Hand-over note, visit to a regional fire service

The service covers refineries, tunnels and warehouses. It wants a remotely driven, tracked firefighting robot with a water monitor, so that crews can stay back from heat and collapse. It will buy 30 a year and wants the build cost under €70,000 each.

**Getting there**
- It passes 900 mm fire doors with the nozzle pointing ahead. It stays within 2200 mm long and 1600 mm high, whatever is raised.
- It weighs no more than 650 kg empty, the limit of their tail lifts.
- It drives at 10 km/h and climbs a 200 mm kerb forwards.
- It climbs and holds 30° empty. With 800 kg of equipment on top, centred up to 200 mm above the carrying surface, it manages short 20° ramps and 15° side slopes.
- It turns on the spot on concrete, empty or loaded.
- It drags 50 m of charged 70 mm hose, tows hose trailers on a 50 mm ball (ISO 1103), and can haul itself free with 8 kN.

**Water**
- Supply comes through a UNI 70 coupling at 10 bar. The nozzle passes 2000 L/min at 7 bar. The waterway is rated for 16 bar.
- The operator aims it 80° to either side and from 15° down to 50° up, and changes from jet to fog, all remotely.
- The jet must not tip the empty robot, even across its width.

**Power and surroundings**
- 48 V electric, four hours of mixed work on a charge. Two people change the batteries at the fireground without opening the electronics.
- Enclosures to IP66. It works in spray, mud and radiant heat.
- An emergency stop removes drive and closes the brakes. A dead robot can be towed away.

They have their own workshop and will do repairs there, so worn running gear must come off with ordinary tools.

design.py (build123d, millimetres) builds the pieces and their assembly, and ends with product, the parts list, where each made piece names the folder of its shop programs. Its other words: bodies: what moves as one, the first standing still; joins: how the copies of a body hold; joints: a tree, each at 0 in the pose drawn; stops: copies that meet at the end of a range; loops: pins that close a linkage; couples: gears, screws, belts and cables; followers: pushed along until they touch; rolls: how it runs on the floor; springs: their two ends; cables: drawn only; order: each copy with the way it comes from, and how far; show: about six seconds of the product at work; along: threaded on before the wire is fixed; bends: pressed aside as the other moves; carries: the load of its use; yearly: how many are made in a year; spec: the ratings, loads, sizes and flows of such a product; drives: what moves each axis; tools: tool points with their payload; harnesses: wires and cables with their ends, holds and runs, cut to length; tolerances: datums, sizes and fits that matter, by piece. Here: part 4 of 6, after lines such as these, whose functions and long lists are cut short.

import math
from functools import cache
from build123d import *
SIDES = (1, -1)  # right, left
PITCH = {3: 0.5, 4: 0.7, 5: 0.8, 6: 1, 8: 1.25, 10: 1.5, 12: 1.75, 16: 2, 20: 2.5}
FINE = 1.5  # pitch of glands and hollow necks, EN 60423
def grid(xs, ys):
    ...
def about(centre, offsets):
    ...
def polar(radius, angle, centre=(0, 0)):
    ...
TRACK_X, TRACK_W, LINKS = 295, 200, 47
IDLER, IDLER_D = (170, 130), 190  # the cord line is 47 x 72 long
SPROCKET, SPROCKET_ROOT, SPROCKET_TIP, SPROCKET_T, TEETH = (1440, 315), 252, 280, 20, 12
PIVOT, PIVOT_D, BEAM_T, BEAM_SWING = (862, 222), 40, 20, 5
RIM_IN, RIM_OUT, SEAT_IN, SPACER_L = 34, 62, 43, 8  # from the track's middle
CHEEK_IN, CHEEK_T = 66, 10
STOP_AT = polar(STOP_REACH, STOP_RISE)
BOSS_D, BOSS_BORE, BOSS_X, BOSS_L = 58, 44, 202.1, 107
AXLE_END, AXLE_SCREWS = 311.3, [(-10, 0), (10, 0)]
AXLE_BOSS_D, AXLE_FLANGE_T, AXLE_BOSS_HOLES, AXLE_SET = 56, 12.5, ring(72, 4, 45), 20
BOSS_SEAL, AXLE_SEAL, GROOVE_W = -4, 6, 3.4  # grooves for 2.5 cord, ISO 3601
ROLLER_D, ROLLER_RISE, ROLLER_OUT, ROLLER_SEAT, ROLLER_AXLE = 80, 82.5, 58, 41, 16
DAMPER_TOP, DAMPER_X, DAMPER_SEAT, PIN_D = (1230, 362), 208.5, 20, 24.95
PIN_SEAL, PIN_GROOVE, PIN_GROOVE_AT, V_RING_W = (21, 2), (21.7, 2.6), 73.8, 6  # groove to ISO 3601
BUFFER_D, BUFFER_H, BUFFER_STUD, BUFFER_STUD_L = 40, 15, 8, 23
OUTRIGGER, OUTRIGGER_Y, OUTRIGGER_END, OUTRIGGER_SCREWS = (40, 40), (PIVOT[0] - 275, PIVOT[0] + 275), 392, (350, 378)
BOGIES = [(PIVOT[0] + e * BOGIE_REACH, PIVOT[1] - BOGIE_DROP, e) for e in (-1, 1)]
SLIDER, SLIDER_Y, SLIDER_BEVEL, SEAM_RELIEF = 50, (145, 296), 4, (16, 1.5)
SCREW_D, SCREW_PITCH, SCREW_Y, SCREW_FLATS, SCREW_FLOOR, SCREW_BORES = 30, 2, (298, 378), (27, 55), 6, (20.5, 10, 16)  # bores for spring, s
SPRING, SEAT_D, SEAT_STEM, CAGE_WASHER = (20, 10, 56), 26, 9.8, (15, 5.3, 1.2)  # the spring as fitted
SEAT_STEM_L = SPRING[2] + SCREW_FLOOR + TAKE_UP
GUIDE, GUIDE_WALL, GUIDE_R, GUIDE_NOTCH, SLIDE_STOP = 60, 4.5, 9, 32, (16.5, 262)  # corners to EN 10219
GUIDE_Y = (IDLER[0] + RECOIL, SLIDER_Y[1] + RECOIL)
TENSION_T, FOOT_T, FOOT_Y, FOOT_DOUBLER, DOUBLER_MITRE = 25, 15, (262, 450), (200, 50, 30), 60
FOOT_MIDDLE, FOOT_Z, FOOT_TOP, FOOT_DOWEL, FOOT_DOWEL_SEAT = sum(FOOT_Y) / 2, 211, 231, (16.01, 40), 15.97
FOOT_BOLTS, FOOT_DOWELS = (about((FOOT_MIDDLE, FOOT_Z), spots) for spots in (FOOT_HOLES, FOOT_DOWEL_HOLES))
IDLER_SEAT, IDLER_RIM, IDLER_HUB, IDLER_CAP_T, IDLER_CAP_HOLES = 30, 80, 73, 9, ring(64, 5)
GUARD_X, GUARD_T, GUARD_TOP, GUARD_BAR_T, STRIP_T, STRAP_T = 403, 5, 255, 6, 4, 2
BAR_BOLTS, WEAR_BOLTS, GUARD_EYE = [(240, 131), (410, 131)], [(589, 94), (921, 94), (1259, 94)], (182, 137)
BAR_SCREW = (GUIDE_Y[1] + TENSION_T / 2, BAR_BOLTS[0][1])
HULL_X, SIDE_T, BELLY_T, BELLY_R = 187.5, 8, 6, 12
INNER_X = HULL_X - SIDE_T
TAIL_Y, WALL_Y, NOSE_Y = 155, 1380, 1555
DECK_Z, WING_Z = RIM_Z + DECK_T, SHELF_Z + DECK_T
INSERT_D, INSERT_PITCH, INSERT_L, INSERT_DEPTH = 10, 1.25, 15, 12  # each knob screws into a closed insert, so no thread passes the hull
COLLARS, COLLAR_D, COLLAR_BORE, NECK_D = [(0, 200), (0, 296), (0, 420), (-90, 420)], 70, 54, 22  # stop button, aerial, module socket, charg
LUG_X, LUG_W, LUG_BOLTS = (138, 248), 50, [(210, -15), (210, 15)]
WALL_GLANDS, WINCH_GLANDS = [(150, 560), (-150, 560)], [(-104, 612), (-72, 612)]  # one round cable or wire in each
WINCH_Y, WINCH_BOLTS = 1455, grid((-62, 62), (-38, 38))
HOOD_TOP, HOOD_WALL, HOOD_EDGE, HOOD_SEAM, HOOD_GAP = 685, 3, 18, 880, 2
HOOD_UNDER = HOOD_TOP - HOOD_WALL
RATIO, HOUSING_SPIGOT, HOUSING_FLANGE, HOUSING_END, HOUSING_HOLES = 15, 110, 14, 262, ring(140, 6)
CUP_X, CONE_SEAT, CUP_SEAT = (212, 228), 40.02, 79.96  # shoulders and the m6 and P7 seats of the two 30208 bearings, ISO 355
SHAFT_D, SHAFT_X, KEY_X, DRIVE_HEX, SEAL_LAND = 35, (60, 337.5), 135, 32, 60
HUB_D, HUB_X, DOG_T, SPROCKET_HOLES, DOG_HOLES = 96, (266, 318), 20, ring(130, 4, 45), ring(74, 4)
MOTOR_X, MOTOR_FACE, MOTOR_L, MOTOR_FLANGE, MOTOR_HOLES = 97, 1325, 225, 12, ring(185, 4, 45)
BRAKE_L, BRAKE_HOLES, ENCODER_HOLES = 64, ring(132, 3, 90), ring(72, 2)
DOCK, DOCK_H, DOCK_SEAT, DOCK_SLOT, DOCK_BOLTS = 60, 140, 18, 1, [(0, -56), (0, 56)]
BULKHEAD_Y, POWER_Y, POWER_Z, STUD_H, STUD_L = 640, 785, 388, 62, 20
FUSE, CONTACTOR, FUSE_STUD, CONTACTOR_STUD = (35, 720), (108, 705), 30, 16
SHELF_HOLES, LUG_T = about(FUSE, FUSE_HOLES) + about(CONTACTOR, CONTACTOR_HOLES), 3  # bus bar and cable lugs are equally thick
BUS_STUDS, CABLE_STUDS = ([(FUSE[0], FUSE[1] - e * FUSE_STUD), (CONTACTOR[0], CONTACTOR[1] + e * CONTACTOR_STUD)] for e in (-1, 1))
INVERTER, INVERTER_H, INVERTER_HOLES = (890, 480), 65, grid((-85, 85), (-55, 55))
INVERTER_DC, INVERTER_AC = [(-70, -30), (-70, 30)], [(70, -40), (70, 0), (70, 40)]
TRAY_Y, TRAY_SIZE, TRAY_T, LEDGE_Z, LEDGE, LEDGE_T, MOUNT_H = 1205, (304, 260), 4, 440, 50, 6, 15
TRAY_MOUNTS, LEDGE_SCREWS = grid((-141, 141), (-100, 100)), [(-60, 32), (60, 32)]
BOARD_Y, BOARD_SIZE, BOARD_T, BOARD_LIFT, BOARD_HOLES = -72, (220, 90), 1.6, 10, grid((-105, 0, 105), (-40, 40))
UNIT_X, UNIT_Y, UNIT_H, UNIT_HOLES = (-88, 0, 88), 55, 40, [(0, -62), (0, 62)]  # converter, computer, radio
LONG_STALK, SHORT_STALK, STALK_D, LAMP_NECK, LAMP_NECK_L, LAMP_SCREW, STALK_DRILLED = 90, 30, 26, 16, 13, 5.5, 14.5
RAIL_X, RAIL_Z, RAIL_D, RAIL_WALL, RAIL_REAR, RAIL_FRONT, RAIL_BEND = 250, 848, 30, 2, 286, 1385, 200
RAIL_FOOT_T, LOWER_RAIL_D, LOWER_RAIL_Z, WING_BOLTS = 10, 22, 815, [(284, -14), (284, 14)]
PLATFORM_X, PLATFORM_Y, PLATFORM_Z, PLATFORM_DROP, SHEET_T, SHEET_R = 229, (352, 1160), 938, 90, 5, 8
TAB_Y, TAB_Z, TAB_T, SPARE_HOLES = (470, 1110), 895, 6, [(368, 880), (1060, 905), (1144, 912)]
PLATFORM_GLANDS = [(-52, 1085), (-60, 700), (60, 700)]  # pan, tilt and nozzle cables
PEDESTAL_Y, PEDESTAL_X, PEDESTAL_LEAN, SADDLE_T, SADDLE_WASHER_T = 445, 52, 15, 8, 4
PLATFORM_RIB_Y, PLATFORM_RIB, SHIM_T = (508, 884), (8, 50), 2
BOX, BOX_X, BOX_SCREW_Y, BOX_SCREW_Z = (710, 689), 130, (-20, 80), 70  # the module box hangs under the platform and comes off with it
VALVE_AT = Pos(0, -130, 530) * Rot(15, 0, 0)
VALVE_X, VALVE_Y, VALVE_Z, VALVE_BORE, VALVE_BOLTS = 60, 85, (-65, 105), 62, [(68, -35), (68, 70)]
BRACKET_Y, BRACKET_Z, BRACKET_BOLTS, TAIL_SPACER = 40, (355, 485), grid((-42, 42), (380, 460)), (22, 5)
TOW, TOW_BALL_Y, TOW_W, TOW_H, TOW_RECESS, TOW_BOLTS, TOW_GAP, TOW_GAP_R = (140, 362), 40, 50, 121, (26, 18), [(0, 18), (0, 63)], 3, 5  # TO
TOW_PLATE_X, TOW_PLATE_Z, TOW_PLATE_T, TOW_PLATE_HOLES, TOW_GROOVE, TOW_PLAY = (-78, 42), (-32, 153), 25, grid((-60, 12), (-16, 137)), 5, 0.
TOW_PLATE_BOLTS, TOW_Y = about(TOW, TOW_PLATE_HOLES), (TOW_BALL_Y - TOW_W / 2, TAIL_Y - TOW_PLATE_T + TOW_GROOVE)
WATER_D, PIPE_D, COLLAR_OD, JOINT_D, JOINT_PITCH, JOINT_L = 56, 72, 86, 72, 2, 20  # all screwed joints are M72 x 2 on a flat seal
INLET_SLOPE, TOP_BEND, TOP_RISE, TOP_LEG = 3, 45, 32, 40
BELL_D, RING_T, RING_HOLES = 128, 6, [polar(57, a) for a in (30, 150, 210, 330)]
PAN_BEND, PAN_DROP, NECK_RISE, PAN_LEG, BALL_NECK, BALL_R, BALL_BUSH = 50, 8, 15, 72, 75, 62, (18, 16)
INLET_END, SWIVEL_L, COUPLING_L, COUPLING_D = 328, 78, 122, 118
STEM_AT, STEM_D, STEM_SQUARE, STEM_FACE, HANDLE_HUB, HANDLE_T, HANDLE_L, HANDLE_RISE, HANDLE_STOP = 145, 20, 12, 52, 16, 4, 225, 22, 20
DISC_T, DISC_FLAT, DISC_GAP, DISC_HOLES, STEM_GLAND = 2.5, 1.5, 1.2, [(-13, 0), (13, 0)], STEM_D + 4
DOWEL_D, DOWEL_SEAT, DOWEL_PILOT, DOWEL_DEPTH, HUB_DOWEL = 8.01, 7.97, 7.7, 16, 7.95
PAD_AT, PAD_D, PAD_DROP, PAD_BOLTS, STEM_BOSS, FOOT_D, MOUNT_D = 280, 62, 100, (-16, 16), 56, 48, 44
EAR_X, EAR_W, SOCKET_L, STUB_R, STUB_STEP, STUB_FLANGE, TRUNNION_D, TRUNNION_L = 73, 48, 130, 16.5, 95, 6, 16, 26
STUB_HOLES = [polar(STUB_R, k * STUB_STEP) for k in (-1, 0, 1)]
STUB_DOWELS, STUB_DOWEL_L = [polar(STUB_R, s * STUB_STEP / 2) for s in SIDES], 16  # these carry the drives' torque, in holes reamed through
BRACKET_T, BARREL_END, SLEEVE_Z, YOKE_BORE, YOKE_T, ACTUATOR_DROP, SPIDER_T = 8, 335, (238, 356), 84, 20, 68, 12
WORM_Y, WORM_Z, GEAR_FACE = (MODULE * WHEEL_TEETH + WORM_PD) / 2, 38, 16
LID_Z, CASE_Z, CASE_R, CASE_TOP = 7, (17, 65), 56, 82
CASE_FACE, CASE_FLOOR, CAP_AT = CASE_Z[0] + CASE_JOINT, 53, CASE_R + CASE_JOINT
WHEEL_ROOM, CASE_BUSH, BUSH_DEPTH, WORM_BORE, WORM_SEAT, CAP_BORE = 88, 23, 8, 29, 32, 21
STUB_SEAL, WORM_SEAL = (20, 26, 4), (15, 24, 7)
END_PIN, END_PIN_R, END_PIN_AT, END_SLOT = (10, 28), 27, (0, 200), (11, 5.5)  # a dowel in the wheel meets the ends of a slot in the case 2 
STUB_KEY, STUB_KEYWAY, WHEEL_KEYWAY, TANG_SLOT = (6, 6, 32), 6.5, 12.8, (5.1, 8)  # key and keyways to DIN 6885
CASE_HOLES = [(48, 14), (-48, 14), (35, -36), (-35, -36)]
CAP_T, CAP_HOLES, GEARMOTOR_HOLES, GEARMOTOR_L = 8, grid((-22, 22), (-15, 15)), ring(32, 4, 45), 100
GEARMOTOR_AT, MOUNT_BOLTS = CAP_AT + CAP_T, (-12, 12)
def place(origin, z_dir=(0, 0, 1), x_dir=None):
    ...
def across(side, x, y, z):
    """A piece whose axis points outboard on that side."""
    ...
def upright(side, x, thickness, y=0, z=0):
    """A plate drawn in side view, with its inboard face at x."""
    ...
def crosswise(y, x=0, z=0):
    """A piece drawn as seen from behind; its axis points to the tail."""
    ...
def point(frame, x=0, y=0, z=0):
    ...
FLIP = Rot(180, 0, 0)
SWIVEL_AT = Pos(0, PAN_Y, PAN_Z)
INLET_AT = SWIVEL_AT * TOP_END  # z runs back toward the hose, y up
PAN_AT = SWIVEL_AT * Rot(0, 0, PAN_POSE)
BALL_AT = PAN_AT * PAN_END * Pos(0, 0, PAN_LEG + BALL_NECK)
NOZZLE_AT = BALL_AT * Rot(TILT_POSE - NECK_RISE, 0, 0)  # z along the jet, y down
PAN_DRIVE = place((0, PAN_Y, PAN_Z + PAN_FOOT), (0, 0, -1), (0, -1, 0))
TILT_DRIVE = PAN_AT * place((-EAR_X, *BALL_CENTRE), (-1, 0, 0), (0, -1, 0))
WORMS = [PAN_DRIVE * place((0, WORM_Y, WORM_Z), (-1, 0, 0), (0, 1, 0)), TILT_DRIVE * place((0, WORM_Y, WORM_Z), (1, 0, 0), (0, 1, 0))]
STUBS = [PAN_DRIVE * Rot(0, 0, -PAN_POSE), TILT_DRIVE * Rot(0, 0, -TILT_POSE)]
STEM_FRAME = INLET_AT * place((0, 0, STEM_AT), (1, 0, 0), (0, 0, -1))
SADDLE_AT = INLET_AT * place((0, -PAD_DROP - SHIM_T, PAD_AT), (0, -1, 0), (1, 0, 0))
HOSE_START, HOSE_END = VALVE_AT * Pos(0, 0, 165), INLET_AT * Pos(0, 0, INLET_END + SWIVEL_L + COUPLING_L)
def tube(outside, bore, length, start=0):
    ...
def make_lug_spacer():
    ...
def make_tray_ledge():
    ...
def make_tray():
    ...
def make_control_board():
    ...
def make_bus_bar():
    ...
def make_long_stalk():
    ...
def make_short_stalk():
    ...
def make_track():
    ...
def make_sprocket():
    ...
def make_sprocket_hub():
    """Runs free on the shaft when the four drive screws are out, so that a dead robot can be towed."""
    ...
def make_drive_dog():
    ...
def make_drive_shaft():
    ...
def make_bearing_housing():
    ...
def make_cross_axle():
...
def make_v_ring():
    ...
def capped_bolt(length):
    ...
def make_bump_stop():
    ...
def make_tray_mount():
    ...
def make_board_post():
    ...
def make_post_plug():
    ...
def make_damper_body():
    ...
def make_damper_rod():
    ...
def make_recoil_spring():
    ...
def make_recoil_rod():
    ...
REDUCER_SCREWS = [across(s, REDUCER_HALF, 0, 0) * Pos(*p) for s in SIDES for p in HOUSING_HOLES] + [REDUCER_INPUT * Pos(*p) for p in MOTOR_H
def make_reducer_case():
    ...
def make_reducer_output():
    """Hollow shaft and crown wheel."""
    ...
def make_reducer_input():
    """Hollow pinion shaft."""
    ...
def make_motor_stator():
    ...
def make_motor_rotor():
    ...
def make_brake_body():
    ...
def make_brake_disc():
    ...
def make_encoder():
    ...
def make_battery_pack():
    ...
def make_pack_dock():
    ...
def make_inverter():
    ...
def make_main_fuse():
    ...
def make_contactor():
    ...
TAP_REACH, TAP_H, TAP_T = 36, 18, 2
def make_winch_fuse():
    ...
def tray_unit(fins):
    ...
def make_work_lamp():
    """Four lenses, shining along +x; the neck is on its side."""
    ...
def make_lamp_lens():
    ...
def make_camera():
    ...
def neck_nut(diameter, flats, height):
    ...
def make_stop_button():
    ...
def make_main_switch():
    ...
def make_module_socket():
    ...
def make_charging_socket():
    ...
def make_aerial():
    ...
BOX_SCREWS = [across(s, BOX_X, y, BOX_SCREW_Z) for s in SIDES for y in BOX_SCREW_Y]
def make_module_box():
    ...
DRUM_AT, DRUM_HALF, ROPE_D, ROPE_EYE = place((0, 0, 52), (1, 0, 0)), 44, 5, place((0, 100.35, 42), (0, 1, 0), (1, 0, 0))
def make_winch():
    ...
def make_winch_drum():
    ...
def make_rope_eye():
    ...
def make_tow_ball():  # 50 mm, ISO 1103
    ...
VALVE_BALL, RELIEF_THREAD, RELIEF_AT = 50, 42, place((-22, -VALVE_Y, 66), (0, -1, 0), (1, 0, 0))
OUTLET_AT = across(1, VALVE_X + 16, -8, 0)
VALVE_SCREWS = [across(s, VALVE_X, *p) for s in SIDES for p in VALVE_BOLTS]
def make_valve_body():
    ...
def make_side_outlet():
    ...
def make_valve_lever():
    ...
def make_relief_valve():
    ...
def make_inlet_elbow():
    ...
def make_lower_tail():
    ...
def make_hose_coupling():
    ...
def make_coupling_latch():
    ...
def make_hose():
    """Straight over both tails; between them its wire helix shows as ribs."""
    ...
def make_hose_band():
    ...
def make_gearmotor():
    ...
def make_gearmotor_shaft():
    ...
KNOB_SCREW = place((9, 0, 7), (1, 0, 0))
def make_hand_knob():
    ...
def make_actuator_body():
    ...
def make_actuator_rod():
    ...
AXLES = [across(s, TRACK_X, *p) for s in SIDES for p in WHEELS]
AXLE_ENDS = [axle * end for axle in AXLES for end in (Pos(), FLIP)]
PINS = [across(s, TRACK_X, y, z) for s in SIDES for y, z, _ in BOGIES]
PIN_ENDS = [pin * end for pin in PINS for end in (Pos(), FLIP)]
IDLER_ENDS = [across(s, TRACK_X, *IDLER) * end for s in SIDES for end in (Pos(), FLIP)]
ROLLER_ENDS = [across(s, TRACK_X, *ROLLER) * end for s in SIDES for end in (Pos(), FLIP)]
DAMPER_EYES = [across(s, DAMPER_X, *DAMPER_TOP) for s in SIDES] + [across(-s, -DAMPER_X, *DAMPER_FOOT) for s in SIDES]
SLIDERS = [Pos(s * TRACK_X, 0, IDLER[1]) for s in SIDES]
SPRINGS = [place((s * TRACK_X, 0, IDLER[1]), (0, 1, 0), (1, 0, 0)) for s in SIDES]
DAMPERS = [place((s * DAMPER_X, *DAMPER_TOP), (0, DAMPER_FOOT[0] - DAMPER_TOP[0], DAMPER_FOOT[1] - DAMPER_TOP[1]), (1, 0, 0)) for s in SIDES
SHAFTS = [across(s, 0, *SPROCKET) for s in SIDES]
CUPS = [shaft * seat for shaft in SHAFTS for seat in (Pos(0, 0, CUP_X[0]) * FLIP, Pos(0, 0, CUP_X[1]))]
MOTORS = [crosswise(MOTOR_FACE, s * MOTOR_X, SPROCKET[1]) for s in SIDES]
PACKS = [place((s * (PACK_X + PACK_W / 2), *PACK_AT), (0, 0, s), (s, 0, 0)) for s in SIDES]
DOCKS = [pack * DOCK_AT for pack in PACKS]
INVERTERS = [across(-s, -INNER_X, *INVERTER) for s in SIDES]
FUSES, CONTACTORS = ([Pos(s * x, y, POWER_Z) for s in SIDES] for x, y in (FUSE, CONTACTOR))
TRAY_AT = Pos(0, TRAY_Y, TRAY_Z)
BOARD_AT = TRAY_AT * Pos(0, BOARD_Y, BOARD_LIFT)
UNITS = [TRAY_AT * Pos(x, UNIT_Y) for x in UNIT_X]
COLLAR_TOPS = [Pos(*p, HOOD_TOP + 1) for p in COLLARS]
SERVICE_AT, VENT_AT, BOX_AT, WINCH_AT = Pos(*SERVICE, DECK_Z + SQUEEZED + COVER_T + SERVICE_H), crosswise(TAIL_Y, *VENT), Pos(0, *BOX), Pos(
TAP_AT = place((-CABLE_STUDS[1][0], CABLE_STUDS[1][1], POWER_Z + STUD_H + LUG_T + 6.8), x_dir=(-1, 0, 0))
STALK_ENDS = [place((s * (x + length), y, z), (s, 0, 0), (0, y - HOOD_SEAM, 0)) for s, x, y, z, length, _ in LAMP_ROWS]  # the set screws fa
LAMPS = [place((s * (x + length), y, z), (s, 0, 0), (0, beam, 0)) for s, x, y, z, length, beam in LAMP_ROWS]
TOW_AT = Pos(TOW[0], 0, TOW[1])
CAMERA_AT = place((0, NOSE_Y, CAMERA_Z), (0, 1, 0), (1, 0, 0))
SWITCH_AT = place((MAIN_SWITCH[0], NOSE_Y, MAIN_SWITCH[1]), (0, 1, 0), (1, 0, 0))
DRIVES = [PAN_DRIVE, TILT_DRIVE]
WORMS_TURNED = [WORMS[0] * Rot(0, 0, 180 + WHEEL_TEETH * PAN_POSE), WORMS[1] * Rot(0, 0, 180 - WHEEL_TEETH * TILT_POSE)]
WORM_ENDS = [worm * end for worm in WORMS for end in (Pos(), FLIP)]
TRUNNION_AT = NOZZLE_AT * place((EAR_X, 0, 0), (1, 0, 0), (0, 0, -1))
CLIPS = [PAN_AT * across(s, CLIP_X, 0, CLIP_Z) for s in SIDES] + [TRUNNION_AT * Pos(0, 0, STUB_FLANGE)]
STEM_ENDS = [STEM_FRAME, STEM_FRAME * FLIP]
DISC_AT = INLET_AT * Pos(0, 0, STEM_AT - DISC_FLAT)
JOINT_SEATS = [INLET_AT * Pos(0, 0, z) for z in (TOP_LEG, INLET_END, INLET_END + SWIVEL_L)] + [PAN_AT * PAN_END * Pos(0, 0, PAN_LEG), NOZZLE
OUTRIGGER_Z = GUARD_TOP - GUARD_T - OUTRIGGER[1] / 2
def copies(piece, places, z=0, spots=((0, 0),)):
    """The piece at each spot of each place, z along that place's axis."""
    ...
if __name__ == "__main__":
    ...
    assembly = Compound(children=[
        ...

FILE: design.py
        *copies(make_axle_boss(), [across(s, HULL_X, *PIVOT) * Rot(0, 0, s * 90) for s in SIDES]),  # Axle boss
        *copies(o_ring(52, 2.5), [across(s, HULL_X, *PIVOT) for s in SIDES], BOSS_SEAL),  # Boss seal
        *copies(o_ring(PIVOT_D, 2.5), [across(s, HULL_X, *PIVOT) for s in SIDES], AXLE_SEAL),  # Axle seal
        *copies(cap_screw(6, 20), [across(s, HULL_X, *PIVOT) for s in SIDES], AXLE_FLANGE_T, AXLE_BOSS_HOLES),  # Boss screw
        *copies(set_screw(10, 10), [Pos(s * (HULL_X - AXLE_SET), *PIVOT) for s in SIDES], PIVOT_D / 2 + 9.975),  # Set screw
        across(1, 0, *PIVOT) * make_cross_axle(),  # Cross axle-1
        *copies(make_beam(), [upright(s, TRACK_X - BEAM_T / 2, BEAM_T, *PIVOT) for s in SIDES]),  # Beam
        *copies(make_beam_boss(), [across(s, BOSS_X, *PIVOT) for s in SIDES]),  # Beam boss
        *copies(flanged_bush(PIVOT_D, BOSS_BORE, 26, 53), [across(s, BOSS_X, *PIVOT) * end for s in SIDES for end in (Pos(0, 0, BOSS_L), FLIP)]),  # Beam bush
        *copies(make_bogie_boss(), PINS),  # Bogie boss
        *copies(make_bogie_pin(), PINS[::2]),  # Bogie pin
        *copies(make_damper_pin(), PINS[1::2]),  # Damper pin
        *copies(make_cross_pin(), [pin * CROSS_HOLE for pin in PINS]),  # Cross pin
        *copies(make_v_ring(), PIN_ENDS, CHEEK_IN - V_RING_W),  # Bogie seal
        *copies(o_ring(*PIN_SEAL), PIN_ENDS, PIN_GROOVE_AT),  # Pin seal
        *copies(make_bogie_plate(), [place((s * (TRACK_X + k * (CHEEK_IN + CHEEK_T / 2)), y, z), (e, 0, 0), (0, e, 0)) for s in SIDES for y, z, e in BOGIES for k in SIDES], -CHEEK_T / 2),  # Bogie plate
        *copies(flanged_bush(25, 28, 11.5, 35), [pin * end for pin in PINS for end in (FLIP, Pos())], -CHEEK_IN),  # Bogie bush
        *copies(make_stop_pin(), [across(s, TRACK_X, y + e * STOP_AT[0], z + STOP_AT[1]) for s in SIDES for y, z, e in BOGIES]),  # Stop pin
        *copies(make_road_wheel(), AXLES),  # Road wheel
        *copies(make_wheel_axle(), AXLES),  # Wheel axle
        *copies(tube(33.6, 25, 15), AXLE_ENDS, SEAT_IN),  # Wheel bearing inner
        *copies(tube(52, 33.8, 15), AXLE_ENDS, SEAT_IN),  # Wheel bearing outer
        *copies(make_axle_spacer(), AXLE_ENDS, CHEEK_IN - SPACER_L),  # Axle spacer
        *copies(make_axle_cap(), AXLE_ENDS, CHEEK_IN + CHEEK_T),  # Axle cap
        *copies(sunk_screw(8, 20), AXLE_ENDS, CHEEK_IN + CHEEK_T + 7),  # Axle screw
        *copies(make_roller_link(), [upright(s, AXLE_END, CHEEK_T, *PIVOT) for s in SIDES]),  # Roller link
        *copies(cap_screw(8, 25), [across(s, AXLE_END, *PIVOT) for s in SIDES], CHEEK_T, AXLE_SCREWS),  # Link screw
        *copies(make_roller_axle(), ROLLER_ENDS[::2]),  # Roller axle
        *copies(make_top_roller(), ROLLER_ENDS),  # Top roller
        *copies(tube(18.4, 12, 10), ROLLER_ENDS, ROLLER_SEAT),  # Roller bearing inner
        *copies(tube(32, 18.6, 10), ROLLER_ENDS, ROLLER_SEAT),  # Roller bearing outer
        *copies(tube(18, 6.4, 1.6), ROLLER_ENDS, ROLLER_SEAT + 10),  # Roller washer
        *copies(button_screw(6, 10), ROLLER_ENDS, ROLLER_SEAT + 11.6),  # Roller screw
        *copies(make_damper_body(), DAMPERS),  # Damper body
        *copies(make_damper_rod(), DAMPERS),  # Damper rod
        *copies(make_bump_stop(), [Pos(s * TRACK_X, y, OUTRIGGER_Z - OUTRIGGER[1] / 2) for s in SIDES for y in OUTRIGGER_Y]),  # Bump stop
        *copies(make_tension_foot(), [upright(s, HULL_X, FOOT_T) for s in SIDES]),  # Tension foot
        *copies(make_tension_plate(), [crosswise(GUIDE_Y[1] + TENSION_T), place((0, GUIDE_Y[1], 0), (0, 1, 0), (-1, 0, 0))]),  # Tension plate
        *copies(make_tension_guide(), SLIDERS),  # Tension guide
        *copies(make_guard_bar(), [across(s, GUARD_X - GUARD_BAR_T, 0, (1 - s) * BAR_SCREW[1]) for s in SIDES]),  # Guard bar
        *copies(sunk_screw(8, 20), [across(s, GUARD_X, *BAR_SCREW) for s in SIDES]),  # Bar screw
        *copies(cap_screw(10, 40), [across(s, HULL_X + FOOT_T, *p) for s in SIDES for p in FOOT_BOLTS]),  # Foot bolt
        *copies(dowel(*FOOT_DOWEL), [across(s, HULL_X + FOOT_T, *p) for s in SIDES for p in FOOT_DOWELS], -FOOT_DOWEL[1]),  # Foot dowel
        *copies(make_tension_slider(), SLIDERS),  # Tension slider
        *copies(cap_screw(6, 6), SLIDERS, SLIDER / 2, [SLIDE_STOP]),  # Slider screw
        *copies(make_recoil_spring(), SPRINGS),  # Recoil spring
        *copies(make_recoil_rod(), SPRINGS),  # Recoil rod
        *copies(tube(*SPRING), SPRINGS, SCREW_Y[0]),  # Tension spring
        *copies(make_spring_seat(), SPRINGS, SCREW_Y[0]),  # Spring seat
        *copies(tube(*CAGE_WASHER), SPRINGS, SCREW_Y[0] + SEAT_STEM_L),  # Cage washer
        *copies(button_screw(5, 16), SPRINGS, SCREW_Y[0] + SEAT_STEM_L + CAGE_WASHER[2]),  # Cage screw
        *copies(make_tension_screw(), SPRINGS, SCREW_Y[0]),  # Tension screw
        *copies(neck_nut(SCREW_D, 46, 12), SPRINGS, GUIDE_Y[1] + TENSION_T),  # Tension nut
        *copies(make_idler_axle(), IDLER_ENDS[::2]),  # Idler axle
        *copies(set_screw(10, 10), [crosswise(IDLER[0], s * TRACK_X, IDLER[1]) for s in SIDES], IDLER_SEAT / 2 + 10.03),  # Idler set screw
        *copies(make_idler_wheel(), IDLER_ENDS),  # Idler wheel
        *copies(tube(33.6, 25, 15), [end * Pos(0, 0, z) for end in IDLER_ENDS for z in (0, 15 + SPACER_L)], RIM_IN),  # Idler bearing inner
        *copies(tube(52, 33.8, 15), [end * Pos(0, 0, z) for end in IDLER_ENDS for z in (0, 15 + SPACER_L)], RIM_IN),  # Idler bearing outer
        *copies(make_axle_spacer(), IDLER_ENDS, RIM_IN + 15),  # Axle spacer
        *copies(make_axle_cap(), IDLER_ENDS, IDLER_HUB - 1),  # Axle cap
        *copies(sunk_screw(8, 20), IDLER_ENDS, IDLER_HUB + 6),  # Axle screw
        *copies(make_axle_cap(), DAMPER_EYES, DAMPER_SEAT / 2),  # Axle cap
        *copies(sunk_screw(8, 20), DAMPER_EYES, DAMPER_SEAT / 2 + 7),  # Axle screw
        *copies(make_idler_cap(), IDLER_ENDS, IDLER_HUB),  # Idler cap
        *copies(sunk_screw(4, 16), IDLER_ENDS, IDLER_HUB + IDLER_CAP_T, IDLER_CAP_HOLES),  # Idler screw
        make_right_guard(),  # Right guard-1
        make_left_guard(),  # Left guard-1
        *copies(make_wear_strip(), [upright(s, GUARD_X - STRIP_T, STRIP_T) for s in SIDES]),  # Wear strip
        *copies(make_guard_strap(), [upright(s, GUARD_X + GUARD_T, STRAP_T) for s in SIDES]),  # Guard strap
        *copies(capped_bolt(10), [across(s, GUARD_X + GUARD_T, *p) for s in SIDES for p in WEAR_BOLTS]),  # Guard bolt
        *copies(capped_bolt(14), [across(s, GUARD_X + GUARD_T, *p) for s in SIDES for p in BAR_BOLTS], STRAP_T),  # Strap bolt
        *copies(button_screw(6, 16), [Pos(s * x, y, GUARD_TOP) for s in SIDES for x, y in grid(OUTRIGGER_SCREWS, OUTRIGGER_Y)]),  # Guard screw

        *copies(make_reducer_case(), [Pos(s * MOTOR_X, *SPROCKET) for s in SIDES]),  # Reducer case
        *copies(make_reducer_output(), SHAFTS, MOTOR_X),  # Reducer output
        *copies(make_reducer_input(), MOTORS),  # Reducer input
        *copies(make_motor_stator(), MOTORS),  # Motor stator
        *copies(make_motor_rotor(), MOTORS),  # Motor rotor
        *copies(cap_screw(10, 30), MOTORS, MOTOR_FLANGE, MOTOR_HOLES),  # Motor screw
        *copies(make_brake_body(), MOTORS, MOTOR_L),  # Brake body
        *copies(make_brake_disc(), MOTORS, MOTOR_L),  # Brake disc
        *copies(cap_screw(6, 75), MOTORS, MOTOR_L + BRAKE_L, BRAKE_HOLES),  # Brake screw
        *copies(make_encoder(), MOTORS, MOTOR_L + BRAKE_L),  # Encoder
        *copies(cap_screw(4, 10), MOTORS, MOTOR_L + BRAKE_L + 3, ENCODER_HOLES),  # Encoder screw
        *copies(make_bearing_housing(), SHAFTS),  # Bearing housing
        *copies(o_ring(106, 2.5), SHAFTS, INNER_X + 4.2),  # Housing seal
        *copies(cap_screw(10, 40), SHAFTS, HULL_X + HOUSING_FLANGE, HOUSING_HOLES),  # Housing screw
        *copies(make_cone_outer_ring(), CUPS),  # Taper cup
        *copies(make_cone_inner_ring(), CUPS),  # Taper cone
        *copies(lip_seal(SEAL_LAND, CONE_OD, 8), SHAFTS, HOUSING_END - 9),  # Shaft seal
        *copies(make_shaft_nut(), SHAFTS, CUP_X[0] - CONE_T - 9),  # Shaft nut
        *copies(make_drive_shaft(), SHAFTS),  # Drive shaft
        *copies(parallel_key(10, 8, 70), SHAFTS, KEY_X, [(SHAFT_D / 2 - 5, 0)]),  # Drive key
        *copies(make_sprocket_hub(), SHAFTS),  # Sprocket hub
        *copies(flanged_bush(40, 44, 26, 53), [shaft * end for shaft in SHAFTS for end in (Pos(0, 0, HUB_X[1]), Pos(0, 0, HUB_X[0]) * FLIP)]),  # Hub bush
        *copies(make_sprocket(), SHAFTS, TRACK_X - SPROCKET_T / 2),  # Sprocket
        *copies(hex_bolt(12, 35), SHAFTS, TRACK_X + SPROCKET_T / 2, SPROCKET_HOLES),  # Sprocket bolt
        *copies(make_drive_dog(), SHAFTS, HUB_X[1]),  # Drive dog
        *copies(cap_screw(10, 35), SHAFTS, HUB_X[1] + DOG_T, DOG_HOLES),  # Drive screw
        *copies(make_shaft_cap(), SHAFTS, HUB_X[1] + DOG_T),  # Shaft cap
        *copies(sunk_screw(8, 25), SHAFTS, HUB_X[1] + DOG_T + 7),  # Shaft screw

        *copies(make_battery_pack(), PACKS),  # Battery pack
        *copies(make_pack_dock(), DOCKS),  # Pack dock
        *copies(cap_screw(6, 50), DOCKS[:1], DOCK_SEAT, DOCK_BOLTS),  # Dock screw
        *copies(nut(6, 5.2), DOCKS[1:], DOCK_SEAT, DOCK_BOLTS),  # Dock nut
        *copies(make_main_fuse(), FUSES),  # Main fuse
        *copies(make_contactor(), CONTACTORS),  # Contactor
        *copies(cap_screw(5, 12), [Pos(s * x, y, POWER_Z) for s in SIDES for x, y in SHELF_HOLES], 6),  # Shelf screw
        *copies(make_bus_bar(), [place((s * a[0], a[1], POWER_Z + STUD_H), x_dir=(s * (b[0] - a[0]), b[1] - a[1], 0)) for s in SIDES for a, b in [BUS_STUDS]]),  # Bus bar
        *copies(nut(8, 6.8), [Pos(s * x, y, POWER_Z + STUD_H) for s in SIDES for x, y in BUS_STUDS + CABLE_STUDS], LUG_T),  # Stud nut
        TAP_AT * make_winch_fuse(),  # Winch fuse-1
        TAP_AT * Pos(0, 0, TAP_T) * nut(8, 6.8),  # Stud nut-9
        *copies(make_inverter(), INVERTERS),  # Motor controller
        *copies(nut(8, 6.8), INVERTERS, INVERTER_H + LUG_T, INVERTER_DC + INVERTER_AC),  # Controller nut
        *copies(button_screw(6, 16), [across(s, HULL_X, *INVERTER) for s in SIDES], 0, INVERTER_HOLES),  # Controller screw
        *copies(make_tray_ledge(), [place((s * INNER_X, TRAY_Y, LEDGE_Z), (0, s, 0), (-s, 0, 0)) for s in SIDES]),  # Tray ledge
        *copies(button_screw(6, 16), [across(s, HULL_X, *p) for s in SIDES for p in about((TRAY_Y, LEDGE_Z), LEDGE_SCREWS)]),  # Ledge screw
        *copies(make_tray_mount(), [TRAY_AT], -TRAY_T - MOUNT_H, TRAY_MOUNTS),  # Tray mount
        TRAY_AT * Pos(0, 0, -TRAY_T) * make_tray(),  # Tray-1
        *copies(button_screw(6, 10), [TRAY_AT], 0, TRAY_MOUNTS),  # Tray screw
        *copies(make_board_post(), [BOARD_AT], -BOARD_LIFT, BOARD_HOLES),  # Board post
        BOARD_AT * make_control_board(),  # Control board-1
        *copies(cap_screw(3, 6), [BOARD_AT], BOARD_T, BOARD_HOLES),  # Board screw
        UNITS[0] * tray_unit(7),  # Converter-1
        UNITS[1] * tray_unit(6),  # Computer-1
        UNITS[2] * tray_unit(4),  # Radio-1
        *copies(cap_screw(4, 8), UNITS, 3, UNIT_HOLES),  # Unit screw
        COLLAR_TOPS[0] * make_stop_button(),  # Stop button-1
        COLLAR_TOPS[1] * make_aerial(),  # Aerial-1

        COLLAR_TOPS[2] * make_module_socket(),  # Module socket-1
        COLLAR_TOPS[3] * make_charging_socket(),  # Charging socket-1
        BOX_AT * make_module_box(),  # Module box-1
        *copies(make_box_hanger(), [upright(s, BOX_X, SHEET_T) for s in SIDES]),  # Box hanger
        *copies(button_screw(6, 14), [BOX_AT * at for at in BOX_SCREWS], SHEET_T),  # Box screw
        *copies(make_long_stalk(), STALK_ENDS[:2], -LONG_STALK),  # Long stalk
        *copies(make_short_stalk(), STALK_ENDS[2:], -SHORT_STALK),  # Short stalk
        *copies(make_work_lamp(), LAMPS),  # Work lamp
        *copies(make_lamp_lens(), LAMPS),  # Lamp lens
        *copies(set_screw(5, 5), [end * place((LAMP_NECK / 2 + 4.97, 0, -LAMP_SCREW), (1, 0, 0)) for end in STALK_ENDS]),  # Lamp screw
        CAMERA_AT * make_camera(),  # Camera-1
        CAMERA_AT * Pos(0, 0, -BELLY_T - 5) * neck_nut(NECK_D, 27, 5),  # Camera nut-1
        SWITCH_AT * make_main_switch(),  # Main switch-1
        SWITCH_AT * Pos(0, 0, -BELLY_T - 5) * neck_nut(NECK_D, 27, 5),  # Switch nut-1
        WINCH_AT * make_winch(),  # Winch-1
        WINCH_AT * DRUM_AT * make_winch_drum(),  # Winch drum-1
        WINCH_AT * ROPE_EYE * make_rope_eye(),  # Rope eye-1
        *copies(cap_screw(8, 16), [WINCH_AT], 6, WINCH_BOLTS),  # Winch screw
        *copies(cable_gland(12, 6), [place((x, WALL_Y, z), (0, 1, 0)) for x, z in WALL_GLANDS] + [Pos(*p, PLATFORM_Z - SHEET_T) * FLIP for p in PLATFORM_GLANDS]),  # Cable gland
        *copies(cable_gland(12, 5.5), [place((x, WALL_Y, z), (0, 1, 0)) for x, z in WINCH_GLANDS]),  # Winch gland

        *copies(make_side_rail(), [Pos(s * RAIL_X, RAIL_REAR + RAIL_D / 2, RAIL_Z) for s in SIDES]),  # Side rail
        across(1, RAIL_D / 2 - RAIL_X, RAIL_REAR, RAIL_Z) * make_rear_rail(),  # Rear rail-1
        across(1, RAIL_D / 2 - RAIL_X, RAIL_REAR, LOWER_RAIL_Z) * make_lower_rail(),  # Lower rail-1
        *copies(make_rail_post(), [Pos(s * RAIL_X, RAIL_REAR, HOOD_TOP + RAIL_FOOT_T) for s in SIDES]),  # Rail post
        *copies(make_post_plug(), [Pos(s * RAIL_X, RAIL_REAR, RAIL_Z + RAIL_D / 2) for s in SIDES]),  # Post plug
        *copies(make_lug_spacer(), [place((0, RAIL_REAR, HOOD_UNDER), x_dir=(s, 0, 0)) for s in SIDES], 0, LUG_BOLTS),  # Lug spacer
        *copies(make_rear_foot(), [place((0, RAIL_REAR, HOOD_TOP), x_dir=(s, 0, 0)) for s in SIDES]),  # Rear foot
        *copies(make_front_foot(), [place((0, RAIL_FRONT, WING_Z), x_dir=(s, 0, 0)) for s in SIDES]),  # Front foot
        *copies(cap_screw(8, 25), [place((0, RAIL_REAR, HOOD_TOP), x_dir=(s, 0, 0)) for s in SIDES], RAIL_FOOT_T, LUG_BOLTS),  # Lug screw
        *copies(cap_screw(8, 20), [place((0, RAIL_FRONT, WING_Z), x_dir=(s, 0, 0)) for s in SIDES], RAIL_FOOT_T, WING_BOLTS),  # Wing screw
        *copies(make_platform_tab(), [upright(s, PLATFORM_X, TAB_T, y, TAB_Z) for s in SIDES for y in TAB_Y]),  # Platform tab
        make_platform(),  # Platform-1
        *copies(button_screw(10, 25), [across(s, PLATFORM_X + TAB_T, y, TAB_Z) for s in SIDES for y in TAB_Y]),  # Platform screw
        *copies(nut(10, 8.4), [across(-s, SHEET_T - PLATFORM_X, y, TAB_Z) for s in SIDES for y in TAB_Y]),  # Platform nut
        PEDESTAL_AT * make_pedestal(),  # Pedestal-1
        SADDLE_AT * make_saddle(),  # Saddle-1
        SADDLE_AT * Pos(0, 0, -SHIM_T) * make_saddle_shim(),  # Saddle shim-1
        *copies(make_platform_rib(), [crosswise(y, 0, PLATFORM_Z - SHEET_T) for y in PLATFORM_RIB_Y]),  # Platform rib
        *copies(tube(28, 10.5, SADDLE_WASHER_T), [SADDLE_AT], SADDLE_T, [(0, y) for y in PAD_BOLTS]),  # Saddle washer
        *copies(cap_screw(10, 30), [SADDLE_AT], SADDLE_T + SADDLE_WASHER_T, [(0, y) for y in PAD_BOLTS]),  # Saddle screw
        make_valve_bracket(),  # Valve bracket-1
        VALVE_AT * Pos(0, 0, VALVE_Z[1]) * make_valve_plate(),  # Valve plate-1
        *copies(make_bracket_spacer(), [crosswise(TAIL_Y, *p) for p in BRACKET_BOLTS]),  # Bracket spacer
        *copies(cap_screw(10, 140), [crosswise(BRACKET_Y - SHEET_T, *p) for p in BRACKET_BOLTS]),  # Bracket screw
        TOW_AT * make_tow_plate(),  # Tow plate-1
        *copies(cap_screw(12, 50), [crosswise(TAIL_Y - TOW_PLATE_T, *p) for p in TOW_PLATE_BOLTS]),  # Tow plate screw
        TOW_AT * make_tow_block(),  # Tow block-1
        *copies(cap_screw(16, 120), [TOW_AT * crosswise(TOW_Y[0] + TOW_RECESS[1], *p) for p in TOW_BOLTS]),  # Tow screw
        TOW_AT * Pos(0, TOW_BALL_Y, TOW_H) * make_tow_ball(),  # Tow ball-1
        VALVE_AT * make_valve_body(),  # Valve body-1
        VALVE_AT * make_valve_lever(),  # Valve lever-1
        VALVE_AT * RELIEF_AT * make_relief_valve(),  # Relief valve-1
        VALVE_AT * OUTLET_AT * make_side_outlet(),  # Side outlet-1
        *copies(button_screw(10, 20), [VALVE_AT * at for at in VALVE_SCREWS], SHEET_T),  # Valve screw
        VALVE_AT * make_inlet_elbow(),  # Inlet elbow-1
        VALVE_AT * make_lower_tail(),  # Hose tail-1
        make_hose(),  # Hose-1
        *copies(make_hose_band(), [HOSE_START * Pos(0, 0, z) for z in (4, 32, 60)] + [HOSE_END * Rot(0, 0, 180) * Pos(0, 0, z) for z in (14, 52)]),  # Hose band
        INLET_AT * Pos(0, 0, INLET_END + SWIVEL_L) * make_hose_coupling(),  # Hose coupling-1
        INLET_AT * Pos(0, 0, INLET_END + SWIVEL_L) * make_coupling_latch(),  # Coupling latch-1

        INLET_AT * Pos(0, 0, INLET_END) * make_inlet_adaptor(),  # Inlet adaptor-1
        INLET_AT * make_inlet_body(),  # Inlet body-1
        *copies(make_joint_seal(), JOINT_SEATS, -JOINT_L - 2),  # Joint seal
        STEM_FRAME * make_valve_stem(),  # Valve stem-1
        *copies(o_ring(STEM_D, 2.5), STEM_ENDS, STEM_FACE - GROOVE_W / 2),  # Stem seal
        *copies(make_valve_disc(), [DISC_AT, DISC_AT * Pos(0, 0, DISC_T + DISC_GAP)]),  # Valve disc
        DISC_AT * Pos(0, 0, DISC_T) * make_disc_seal(),  # Disc seal-1
        *copies(button_screw(5, 12), [DISC_AT], 2 * DISC_T + DISC_GAP, DISC_HOLES),  # Disc screw
        *copies(make_handle_hub(), STEM_ENDS, STEM_FACE),  # Handle hub
        *copies(dowel(DOWEL_D, 36), STEM_ENDS, STEM_FACE - DOWEL_DEPTH, [(-HANDLE_STOP, 0)]),  # Handle dowel
        *copies(make_handle_arm(), [STEM_FRAME * Pos(0, 0, z) for z in (ARM_AT, -ARM_AT - HANDLE_T)]),  # Handle arm
        STEM_FRAME * Pos(*GRIP) * make_handle_grip(),  # Handle grip-1
        *copies(tube(18, 6.4, 1.6), [STEM_FRAME * Pos(*p) * end for end in (Pos(), FLIP) for p in ((0, 0), GRIP)], ARM_AT + HANDLE_T),  # Handle washer
        *copies(turned([(6.2, 0.2), (18, 0), (18, 0.8), (6.2, 1)]), STEM_ENDS, ARM_AT + HANDLE_T + 1.6),  # Handle spring
        *copies(button_screw(6, 16), [STEM_FRAME * Pos(*p) * end * Pos(0, 0, z) for end in (Pos(), FLIP) for p, z in (((0, 0), 1), (GRIP, 0))], ARM_AT + HANDLE_T + 1.6),  # Handle screw
        SWIVEL_AT * make_top_elbow(),  # Top elbow-1
        SWIVEL_AT * Pos(0, 0, -RING_T) * make_swivel_ring(),  # Swivel ring-1
        *copies(button_screw(6, 14), [SWIVEL_AT * FLIP], RING_T, RING_HOLES),  # Ring screw
        SWIVEL_AT * tube(100, 90.1, 10),  # Swivel bearing outer-1
        SWIVEL_AT * tube(89.9, 80, 10),  # Swivel bearing inner-1
        SWIVEL_AT * Pos(0, 0, 10) * make_snap_ring(),  # Swivel circlip-1
        SWIVEL_AT * Pos(0, 0, 23.5) * o_ring(65, 3),  # Swivel seal-1
        PAN_AT * make_pan_elbow(),  # Pan elbow-1
        BALL_AT * make_swivel_ball(),  # Swivel ball-1
        *copies(dog_screw(), [INLET_AT * dog_place(TOP_LEG), BALL_AT * dog_place(-BALL_NECK)]),  # Dog screw
        *copies(tube(BALL_BUSH[0], TRUNNION_D, 15), [BALL_AT * across(s, BALL_R - BALL_BUSH[1], 0, 0) for s in SIDES]),  # Ball bush
        NOZZLE_AT * make_tilt_socket(),  # Tilt socket-1
        NOZZLE_AT * Pos(0, 0, 15.4) * o_ring(119, 4),  # Ball seal-1
        TRUNNION_AT * make_trunnion(),  # Trunnion-1
        *copies(make_cable_clip(), CLIPS),  # Cable clip
        *copies(make_drive_stub(), STUBS),  # Drive stub
        *copies(sunk_screw(5, 16), [*STUBS, TRUNNION_AT], STUB_FLANGE, STUB_HOLES),  # Stub screw
        *copies(dowel(DOWEL_D, STUB_DOWEL_L), STUBS, STUB_FLANGE - STUB_DOWEL_L, STUB_DOWELS),  # Stub dowel
        *copies(parallel_key(*STUB_KEY), STUBS, WORM_Z - 3, [(STUB_KEYWAY, 0)]),  # Stub key
        *copies(make_worm_wheel(), STUBS, WORM_Z),  # Worm wheel
        *copies(dowel(*END_PIN), [stub * Pos(*polar(END_PIN_R, a)) for stub, a in zip(STUBS, END_PIN_AT)], WORM_Z - GEAR_FACE / 2),  # End dowel
        *copies(make_worm(), WORMS_TURNED),  # Worm
        PAN_DRIVE * make_gear_case(),  # Pan case-1
        TILT_DRIVE * make_gear_case(),  # Tilt case-1
        PAN_DRIVE * Pos(0, 0, LID_Z) * make_pan_lid(),  # Pan lid-1
        TILT_DRIVE * Pos(0, 0, LID_Z) * make_tilt_lid(),  # Tilt lid-1
        *copies(cap_screw(8, 25), [TILT_DRIVE], CASE_Z[0], MOUNT_HOLES),  # Mount screw
        *copies(cap_screw(5, 60), [PAN_DRIVE], CASE_Z[1] + SHEET_T, CASE_HOLES),  # Pan case screw
        *copies(cap_screw(5, 55), [TILT_DRIVE], CASE_Z[1], CASE_HOLES),  # Tilt case screw
        *copies(flanged_bush(20, CASE_BUSH, 7, 30), [at * seat for at in DRIVES for seat in (Pos(0, 0, CASE_Z[0]), Pos(0, 0, CASE_FLOOR) * FLIP)]),  # Case bush
        *copies(make_lid_gasket(), DRIVES, CASE_Z[0]),  # Lid gasket
        *copies(lip_seal(*STUB_SEAL), [at * FLIP for at in DRIVES], -LID_Z - STUB_SEAL[2]),  # Stub seal
        *copies(make_cap_gasket(), WORM_ENDS, CASE_R),  # Cap gasket
        *copies(lip_seal(*WORM_SEAL), WORM_ENDS[1::2], GEARMOTOR_AT - WORM_SEAL[2]),  # Worm seal
        *copies(tube(20.4, 15, 9), WORM_ENDS, WORM_JOURNAL),  # Worm bearing inner
        *copies(tube(32, 20.6, 9), WORM_ENDS, WORM_JOURNAL),  # Worm bearing outer
        *copies(make_motor_cap(), WORM_ENDS[::2], CAP_AT),  # Motor cap
        *copies(make_worm_cap(), WORM_ENDS[1::2], CAP_AT),  # Worm cap
        *copies(cap_screw(4, 16), WORM_ENDS, GEARMOTOR_AT, CAP_HOLES),  # Cap screw
        WORMS[0] * Pos(0, 0, GEARMOTOR_AT) * make_gearmotor(),  # Pan motor-1
        WORMS[1] * Pos(0, 0, GEARMOTOR_AT) * make_gearmotor(),  # Tilt motor-1
        WORMS_TURNED[0] * Pos(0, 0, GEARMOTOR_AT) * make_gearmotor_shaft(),  # Pan motor shaft-1
        WORMS_TURNED[1] * Pos(0, 0, GEARMOTOR_AT) * make_gearmotor_shaft(),  # Tilt motor shaft-1
        *copies(sunk_screw(4, 16), WORM_ENDS[1::2], -CAP_AT, GEARMOTOR_HOLES),  # Gearmotor screw
        *copies(make_hand_knob(), WORM_ENDS[1::2], CASE_R + 12),  # Hand knob
        *copies(set_screw(4, 5), [end * Pos(0, 0, CASE_R + 12) * KNOB_SCREW for end in WORM_ENDS[1::2]]),  # Knob screw
        NOZZLE_AT * make_nozzle_barrel(),  # Nozzle barrel-1
        NOZZLE_AT * Pos(0, 0, BARREL_START) * make_nozzle_spider(),  # Nozzle spider-1
        NOZZLE_AT * make_baffle_stem(),  # Baffle stem-1
        NOZZLE_AT * make_nozzle_baffle(),  # Nozzle baffle-1
        NOZZLE_AT * Pos(0, 0, 292) * o_ring(64, 3),  # Sleeve seal-1
        NOZZLE_AT * make_nozzle_sleeve(),  # Nozzle sleeve-1
        NOZZLE_AT * Pos(0, 0, SLEEVE_Z[0]) * make_sleeve_yoke(),  # Sleeve yoke-1
        NOZZLE_AT * crosswise(-YOKE_BORE / 2 - 10.04, 0, SLEEVE_Z[0] + YOKE_T / 2) * set_screw(6, 10),  # Yoke screw-1
        NOZZLE_AT * Pos(0, 0, SOCKET_L) * make_actuator_bracket(),  # Actuator bracket-1
        NOZZLE_AT * Pos(0, ACTUATOR_DROP) * make_actuator_body(),  # Actuator body-1
        NOZZLE_AT * Pos(0, ACTUATOR_DROP) * make_actuator_rod(),  # Actuator rod-1
        NOZZLE_AT * Pos(0, ACTUATOR_DROP, SLEEVE_Z[0] + YOKE_T) * nut(5, 4.7),  # Actuator nut-1
        *copies(make_track(), [across(1, s * TRACK_X, 0, 0) for s in SIDES]),  # Track
    ])


ALU_SHEET, ALU_BAR, ALU_CAST = "aluminium 5052-H32", "aluminium 6061-T6", "aluminium A356"
STEEL, ALLOY, STAINLESS, ACETAL = "structural steel S355", "alloy steel 42CrMo4", "stainless steel 304", "acetal (POM)"
RED, BLUE, YELLOW, BLACK, GREY = "#d8141e paint", "#0a50d2 paint", "#d7e61e paint", "black paint", "#7d8184 paint"
DARK, BRIGHT, ZINC = "#26282c anodised aluminium", "anodised aluminium", "zinc steel"


def made(material, finish, names):
    return {name: {"folder": name.lower().replace(" ", "_"), "material": material, "finish": finish} for name in names.split(", ")}


def standard(sizes, finish="stainless steel"):
    return {name: {"bought": size, "finish": finish} for size, names in sizes.items() for name in names.split(", ")}


def unit(name, material, finish, grams, threads=(), **more):
    return {"bought": name, "material": material, "finish": finish, "grams": grams, "threads": list(threads), **more}


def thread(male, d, z0, z1, pitch=None, at=Pos()):
    return {"male": male, "d": d, "pitch": pitch or PITCH[d], "from": point(at, z=z0), "to": point(at, z=z1)}


def joint_thread(male, z0, z1, at=Pos()):
    return thread(male, JOINT_D, z0, z1, JOINT_PITCH, at)


REDUCER = "hypoid gearbox 15:1, 600 N m, hollow shaft 35, oil-filled"
MOTOR = "brushless motor 48 V, 5 kW and 19 N m rated, 8.9 kW and 42 N m peak, 3500 rpm at most, with temperature probe"
BRAKE = "spring-applied holding brake 40 N m, 24 V, bore 25, 148 x 64, flange"
DAMPER = "sprung shock absorber, 240 between lined 25 eyes, body 36, stroke 76, 120 N/mm, centred"
GAS_SPRING = "nitrogen gas spring 38 x 105, stroke 25, charged to 8500 N, with rod wiper"
TAPER = "taper roller bearing 30208, 40 x 80 x 19.75"
SWIVEL = "four-point contact thin section bearing 80 x 100 x 10, 25 kN static thrust, sealed"
THRUST = "angular contact ball bearing 7002, 15 x 32 x 9, 30 degrees"
VALVE = "fire ball valve DN65 PN16, G 2 1/2, quarter turn, with PTFE seats, lever and blanked side outlet"
COUPLING = "quick coupling with gasket and safety latch, M72 x 2 to 75 hose tail"
LAMP = "LED work lamp 24 V 15 W, four lenses, IP67, plain hollow 16 neck with O-ring"
WINCH = "electric winch, 9 kN, with 48 V 700 W gear motor, brake, relay box, radio remote, roller fairlead and 12 m of 5 mm rope with eye"
PAN_MOTOR = "planetary gear motor 42 mm, 24 V, 160 rpm, 2 N m, multi-turn absolute encoder, IP67"
TILT_MOTOR = "planetary gear motor 42 mm, 24 V, 67 rpm, 4 N m, multi-turn absolute encoder, IP67"
ACTUATOR = "electric linear actuator 24 V, 400 N, 8 mm/s, stroke 25, end switches, IP67"
STUDS = lambda y: [thread(True, 8, STUD_H, STUD_H + STUD_L, at=Pos(0, s * y)) for s in SIDES]

# Every screw goes in with thread locker. Screws, inserts, necks and flanges that pass the hull's skin are bedded in sealant, and bearings in aluminium are set in retaining compound.
pieces = {
    **made(ALU_SHEET, RED, "Belly, Hull side, Nose shelf, Nose lug, Front wall, Deck frame, Bulkhead, Drive seat, Battery stop, Lamp bracket, Rear cover, Front cover, Service lid, Battery hatch, Hatch handle, Panel rib, Side panel, Right guard, Left guard"),
    **made(ALU_BAR, RED, "Tail doubler, Foot doubler, Floor rib, Battery guide, Cable rail, Outrigger, Damper boss, Deck lug, Deck collar, Service collar, Hood post"),
    **made("PPSU", "#d8141e plastic", "Rear hood, Front hood"),
    **made("foam", "black rubber", "Rear gasket, Front gasket, Hatch gasket"),  # closed-cell silicone sponge
    **made("rubber EPDM", "black rubber", "Plate pad, Service gasket, Joint seal, Disc seal"),
    **made(ALU_SHEET, BRIGHT, "Number plate, Tray, Platform, Platform rib, Pedestal, Saddle, Box hanger"),
    **made(ALU_BAR, BRIGHT, "Tray ledge, Idler cap, Pan case, Pan lid, Motor cap, Worm cap, Sleeve yoke"),
    **made(ALU_BAR, DARK, "Long stalk, Short stalk, Swivel ring, Swivel ball, Tilt lid, Nozzle barrel, Nozzle sleeve, Actuator bracket, Handle grip"),
    **made(ALU_BAR, "#6c7078 anodised aluminium", "Inlet adaptor, Idler wheel, Road wheel, Top roller, Nozzle baffle, Nozzle spider"),
    **made(ALU_BAR, BLUE, "Tilt socket"),
    **made(ALU_CAST, BLUE, "Inlet body, Pan elbow"),
    **made(ALU_CAST, BLACK, "Top elbow"),
    **made(STEEL, RED, "Beam, Beam boss, Bogie boss, Roller link, Roller axle, Tension foot, Tension plate, Tension guide, Guard bar"),
    **made(STEEL, BLACK, "Bogie plate, Bearing housing, Sprocket hub, Shaft cap"),
    **made(STEEL, ZINC, "Axle boss, Tension slider, Spring seat, Wear strip, Axle spacer, Axle cap, Tow block, Tow plate"),
    **made(ALLOY, ZINC, "Cross axle, Wheel axle, Idler axle, Drive shaft, Stop pin, Trunnion, Drive stub"),
    **made(ALLOY, BLACK, "Drive dog"),
    **made(ALLOY, "blackened steel", "Worm"),
    **made("steel C45", YELLOW, "Sprocket"),
    **made("stainless steel 1.4462", "stainless steel", "Side rail"),  # duplex, welded with duplex filler
    **made(STAINLESS, "stainless steel", "Rear rail, Lower rail, Rail post, Rear foot, Front foot, Platform tab, Valve bracket, Valve plate, Bracket spacer, Tension screw, Guard strap, "
           "Valve disc, Baffle stem, Handle arm, Lug spacer, Gasket stop"),
    **made("stainless steel 420", "stainless steel", "Valve stem, Bogie pin, Damper pin"),
    **made(ACETAL, "black plastic", "Handle hub"),
    **made("rubber NBR", "black rubber", "Lid gasket, Cap gasket"),
    **made("copper", "tin-plated copper", "Bus bar"),
    **made("FR4", "green", "Control board"),
    "Tilt case": {"folder": "pan_case", "material": ALU_BAR, "finish": DARK},
    **standard({"ISO7380 M5x12": "Disc screw, Panel screw", "ISO7380 M5x16": "Cage screw", "ISO7380 M6x10": "Tray screw, Roller screw", "ISO7380 M6x14": "Cover screw, Ring screw, Hood screw, Service screw, Box screw",
                "ISO7380 M6x16": "Guard screw, Controller screw, Ledge screw, Handle screw", "ISO7380 M10x20": "Valve screw", "ISO7380 M10x25": "Platform screw",
                "ISO4762 M3x6": "Board screw", "ISO4762 M4x10": "Encoder screw", "ISO4762 M4x16": "Cap screw", "ISO4762 M4x8": "Unit screw", "ISO4762 M5x12": "Shelf screw",
                "ISO4762 M5x55": "Tilt case screw", "ISO4762 M5x60": "Pan case screw", "ISO4762 M6x6": "Slider screw", "ISO4762 M6x20": "Boss screw", "ISO4762 M6x50": "Dock screw", "ISO4762 M6x75": "Brake screw",
                "ISO4762 M8x16": "Winch screw", "ISO4762 M8x20": "Wing screw", "ISO4762 M8x25": "Link screw, Lug screw, Mount screw", "ISO4762 M10x30": "Motor screw, Saddle screw",
                "ISO4762 M10x35": "Drive screw", "ISO4762 M10x40": "Housing screw, Foot bolt", "ISO4762 M10x140": "Bracket screw", "ISO4762 M12x50": "Tow plate screw", "ISO4762 M16x120": "Tow screw",
                "ISO10642 M4x16": "Idler screw, Gearmotor screw", "ISO10642 M5x16": "Stub screw", "ISO10642 M8x20": "Axle screw, Bar screw", "ISO10642 M8x25": "Shaft screw",
                "ISO4017 M12x35": "Sprocket bolt", "ISO4026 M4x5": "Knob screw", "ISO4026 M5x5": "Lamp screw", "ISO4026 M6x10": "Yoke screw", "ISO4026 M10x10": "Set screw, Idler set screw",
                "ISO4032 M5": "Actuator nut", "ISO4032 M6": "Dock nut", "ISO4032 M8": "Stud nut, Controller nut", "ISO4032 M10": "Platform nut"}),
    **standard({"BEARING 6205": "Wheel bearing inner, Wheel bearing outer, Idler bearing inner, Idler bearing outer", "BEARING 6201": "Roller bearing inner, Roller bearing outer"}, "ground steel"),  # all with two lip seals
    **{name: {"bought": f"ORING {size}", "material": "rubber NBR"} for name, size in (("Housing seal", "106x2.5"), ("Boss seal", "52x2.5"), ("Axle seal", "40x2.5"), ("Pin seal", "21x2"))},
    **{name: {"bought": f"ORING {size}", "material": "rubber EPDM"} for name, size in (("Stem seal", "20x2.5"), ("Swivel seal", "65x3"), ("Sleeve seal", "64x3"), ("Ball seal", "119x4"))},
    "Hood washer": unit("sealing washer 6.4 x 18 x 2, EPDM", "rubber EPDM", "black rubber", 1),
    "Track": unit("endless rubber track belt 200 x 72 x 47, steel cords and cores, flame-retardant", "rubber CR", "#34383a rubber", 38000),
    **{name: unit(f"flanged composite bush {size}", "mild steel strip with sintered bronze and PTFE lining", "tin-plated steel", grams)
       for name, size, grams in (("Beam bush", "40 x 44 x 26", 62), ("Hub bush", "40 x 44 x 26", 62), ("Case bush", "20 x 23 x 7", 9))},
    "Bogie bush": unit("flanged composite bush 25 x 28 x 11.5, bronze with PTFE lining", "phosphor bronze", "bronze", 16),
    "Bogie seal": unit("V-ring seal V-35A, nbr", "rubber NBR", "black rubber", 2),
    "Cross pin": unit("slotted spring pin ISO 8752 8 x 50, heavy duty, stainless", "stainless spring steel 301", "stainless steel", 11),
    "Ball bush": unit("wrapped bush 16 x 18 x 15, bronze with PTFE lining", "phosphor bronze", "bronze", 7),
    "Damper body": unit(DAMPER, STEEL, BLACK, 700),
    "Damper rod": unit(DAMPER, STEEL, "chrome", 320),
    "Bump stop": unit("rubber buffer 40 x 15, 70 Shore A, M8 stud", "rubber NR", "black rubber", 48, [thread(True, BUFFER_STUD, 0, BUFFER_STUD_L)]),
    "Tension spring": unit("die spring 20 x 10, ISO 10243 heavy, free length 76, 59.7 N/mm", "spring steel", RED, 80),
    "Recoil spring": unit(GAS_SPRING, ALLOY, ZINC, 450),
    "Recoil rod": unit(GAS_SPRING, ALLOY, "blackened steel", 170),
    "Cage washer": unit("large washer M5, 5.3 x 15 x 1.2, ISO 7093", STAINLESS, "stainless steel", 1.5),
    "Tension nut": unit("thin nut M30 x 2, DIN 936", STAINLESS, "stainless steel", 110, [thread(False, SCREW_D, 0, 12, SCREW_PITCH)]),
    "Foot dowel": unit("hardened dowel pin 16 m6 x 40, ISO 8734", "stainless steel 420", "ground steel", 62),
    "Stub dowel": unit("hardened dowel pin 8 m6 x 16, ISO 8734", "stainless steel 420", "ground steel", 6),
    "Hatch insert": unit("closed-end threaded insert M6 in M10 x 1.25, 15 long", STAINLESS, "stainless steel", 6, [thread(True, INSERT_D, 0, -INSERT_L, INSERT_PITCH), thread(False, 6, 0, -INSERT_DEPTH)]),
    **{name: unit(f"low-head bolt M6 x {length} in a captive yellow dished washer", STAINLESS, "#e6dc32 plastic", 20, [thread(True, 6, 0, 1 - length)]) for name, length in (("Guard bolt", 10), ("Strap bolt", 14))},
    "Hatch knob": unit("three-wing knob 42, M6 x 16 stud", "PA6-GF30", "black plastic", 18, [thread(True, 6, 0, -16)]),
    "Reflector": unit("self-adhesive round reflector 26", "acrylic", "white plastic", 2),
    "Post plug": unit("square tube plug 30 x 30 x 3", "HDPE", "#b4b4b4 plastic", 6),
    "Reducer case": unit(REDUCER, "cast iron", GREY, 16000, [thread(False, 10, 0, -20, at=at) for at in REDUCER_SCREWS]),
    "Reducer output": unit(REDUCER, "case-hardening steel 16MnCr5", "steel", 4300),
    "Reducer input": unit(REDUCER, "case-hardening steel 16MnCr5", "steel", 450),
    "Motor stator": unit(MOTOR, "aluminium, electrical steel and copper", BLACK, 14000, [thread(False, 6, MOTOR_L, MOTOR_L - 14, at=Pos(*p)) for p in BRAKE_HOLES]),
    "Motor rotor": unit(MOTOR, "steel C45", "steel", 7500),
    "Brake body": unit(BRAKE, "mild steel S235", ZINC, 5600, [thread(False, 4, BRAKE_L, BRAKE_L - 10, at=Pos(*p)) for p in ENCODER_HOLES]),
    "Brake disc": unit(BRAKE, "steel C45", "steel", 500),
    "Encoder": unit("magnetic sin/cos rotor position encoder 58, 5 V", ALU_BAR, BRIGHT, 160),
    "Taper cup": unit(TAPER, "bearing steel 100Cr6", "ground steel", 139),
    "Taper cone": unit(TAPER, "bearing steel 100Cr6", "ground steel", 281),

    "Shaft seal": unit("rotary shaft seal 60 x 80 x 8, type A, nbr", "rubber NBR", "black rubber", 35),
    "Shaft nut": unit("self-locking bearing nut KM 8, M40 x 1.5", "steel C45", "steel", 85, [thread(False, 40, 0, 9, FINE)]),
    "Drive key": unit("parallel key A 10 x 8 x 70, DIN 6885", "steel C45", "steel", 43),
    "Stub key": unit("parallel key A 6 x 6 x 32, DIN 6885", "steel C45", "steel", 9),
    "Battery pack": unit("lithium-ion battery pack 48 V 65 Ah, sealed, with BMS protection, thermistor, self-resetting 15 A and 2 A outlets, 15 A charging inlet and CAN", ALU_SHEET, "dark grey paint", 36000),
    "Main fuse": unit("fuse holder with 200 A 80 V fuse, M8 studs", "PBT-GF30 V0", "black plastic", 220, STUDS(FUSE_STUD)),
    "Contactor": unit("sealed DC contactor 250 A, 24 V 2 W coil, M8 studs", "PBT-GF30 V0", "black plastic", 430, STUDS(CONTACTOR_STUD)),
    "Motor controller": unit("brushless motor controller 48 V, 120 A rated, 350 A peak, CAN, safe torque off, precharge", ALU_BAR, BRIGHT, 2900,
                             [thread(False, 6, 0, 12, at=Pos(*p)) for p in INVERTER_HOLES] + [thread(True, 8, INVERTER_H, INVERTER_H + 14, at=Pos(*p)) for p in INVERTER_DC + INVERTER_AC]),
    "Pack dock": unit("blind-mate battery connector 250 A, touch-safe, polarised, with 20 A and signal contacts and crimped tails", "PBT-GF30 V0", "black plastic", 520),
    "Tray mount": unit("rubber buffer B 20 x 15, M6", "rubber NR", "black rubber", 16, [thread(True, 6, 0, -10), thread(False, 6, MOUNT_H, MOUNT_H - 7)]),
    "Board post": unit("hexagon standoff M3 x 10, male and female", "brass C360", "brass", 2, [thread(True, 3, 0, -6), thread(False, 3, BOARD_LIFT, BOARD_LIFT - 6)]),
    "Converter": unit("DC-DC converter 48 V to 24 V, 400 W, two decoupled inputs, remote on, short-circuit proof", ALU_BAR, BRIGHT, 650),
    "Computer": unit("fanless vehicle computer 24 V 15 W with CAN, two PoE ports, tilt sensor and logger", ALU_BAR, DARK, 520),
    "Radio": unit("mesh radio, PoE, 6 W", ALU_BAR, GREY, 420),
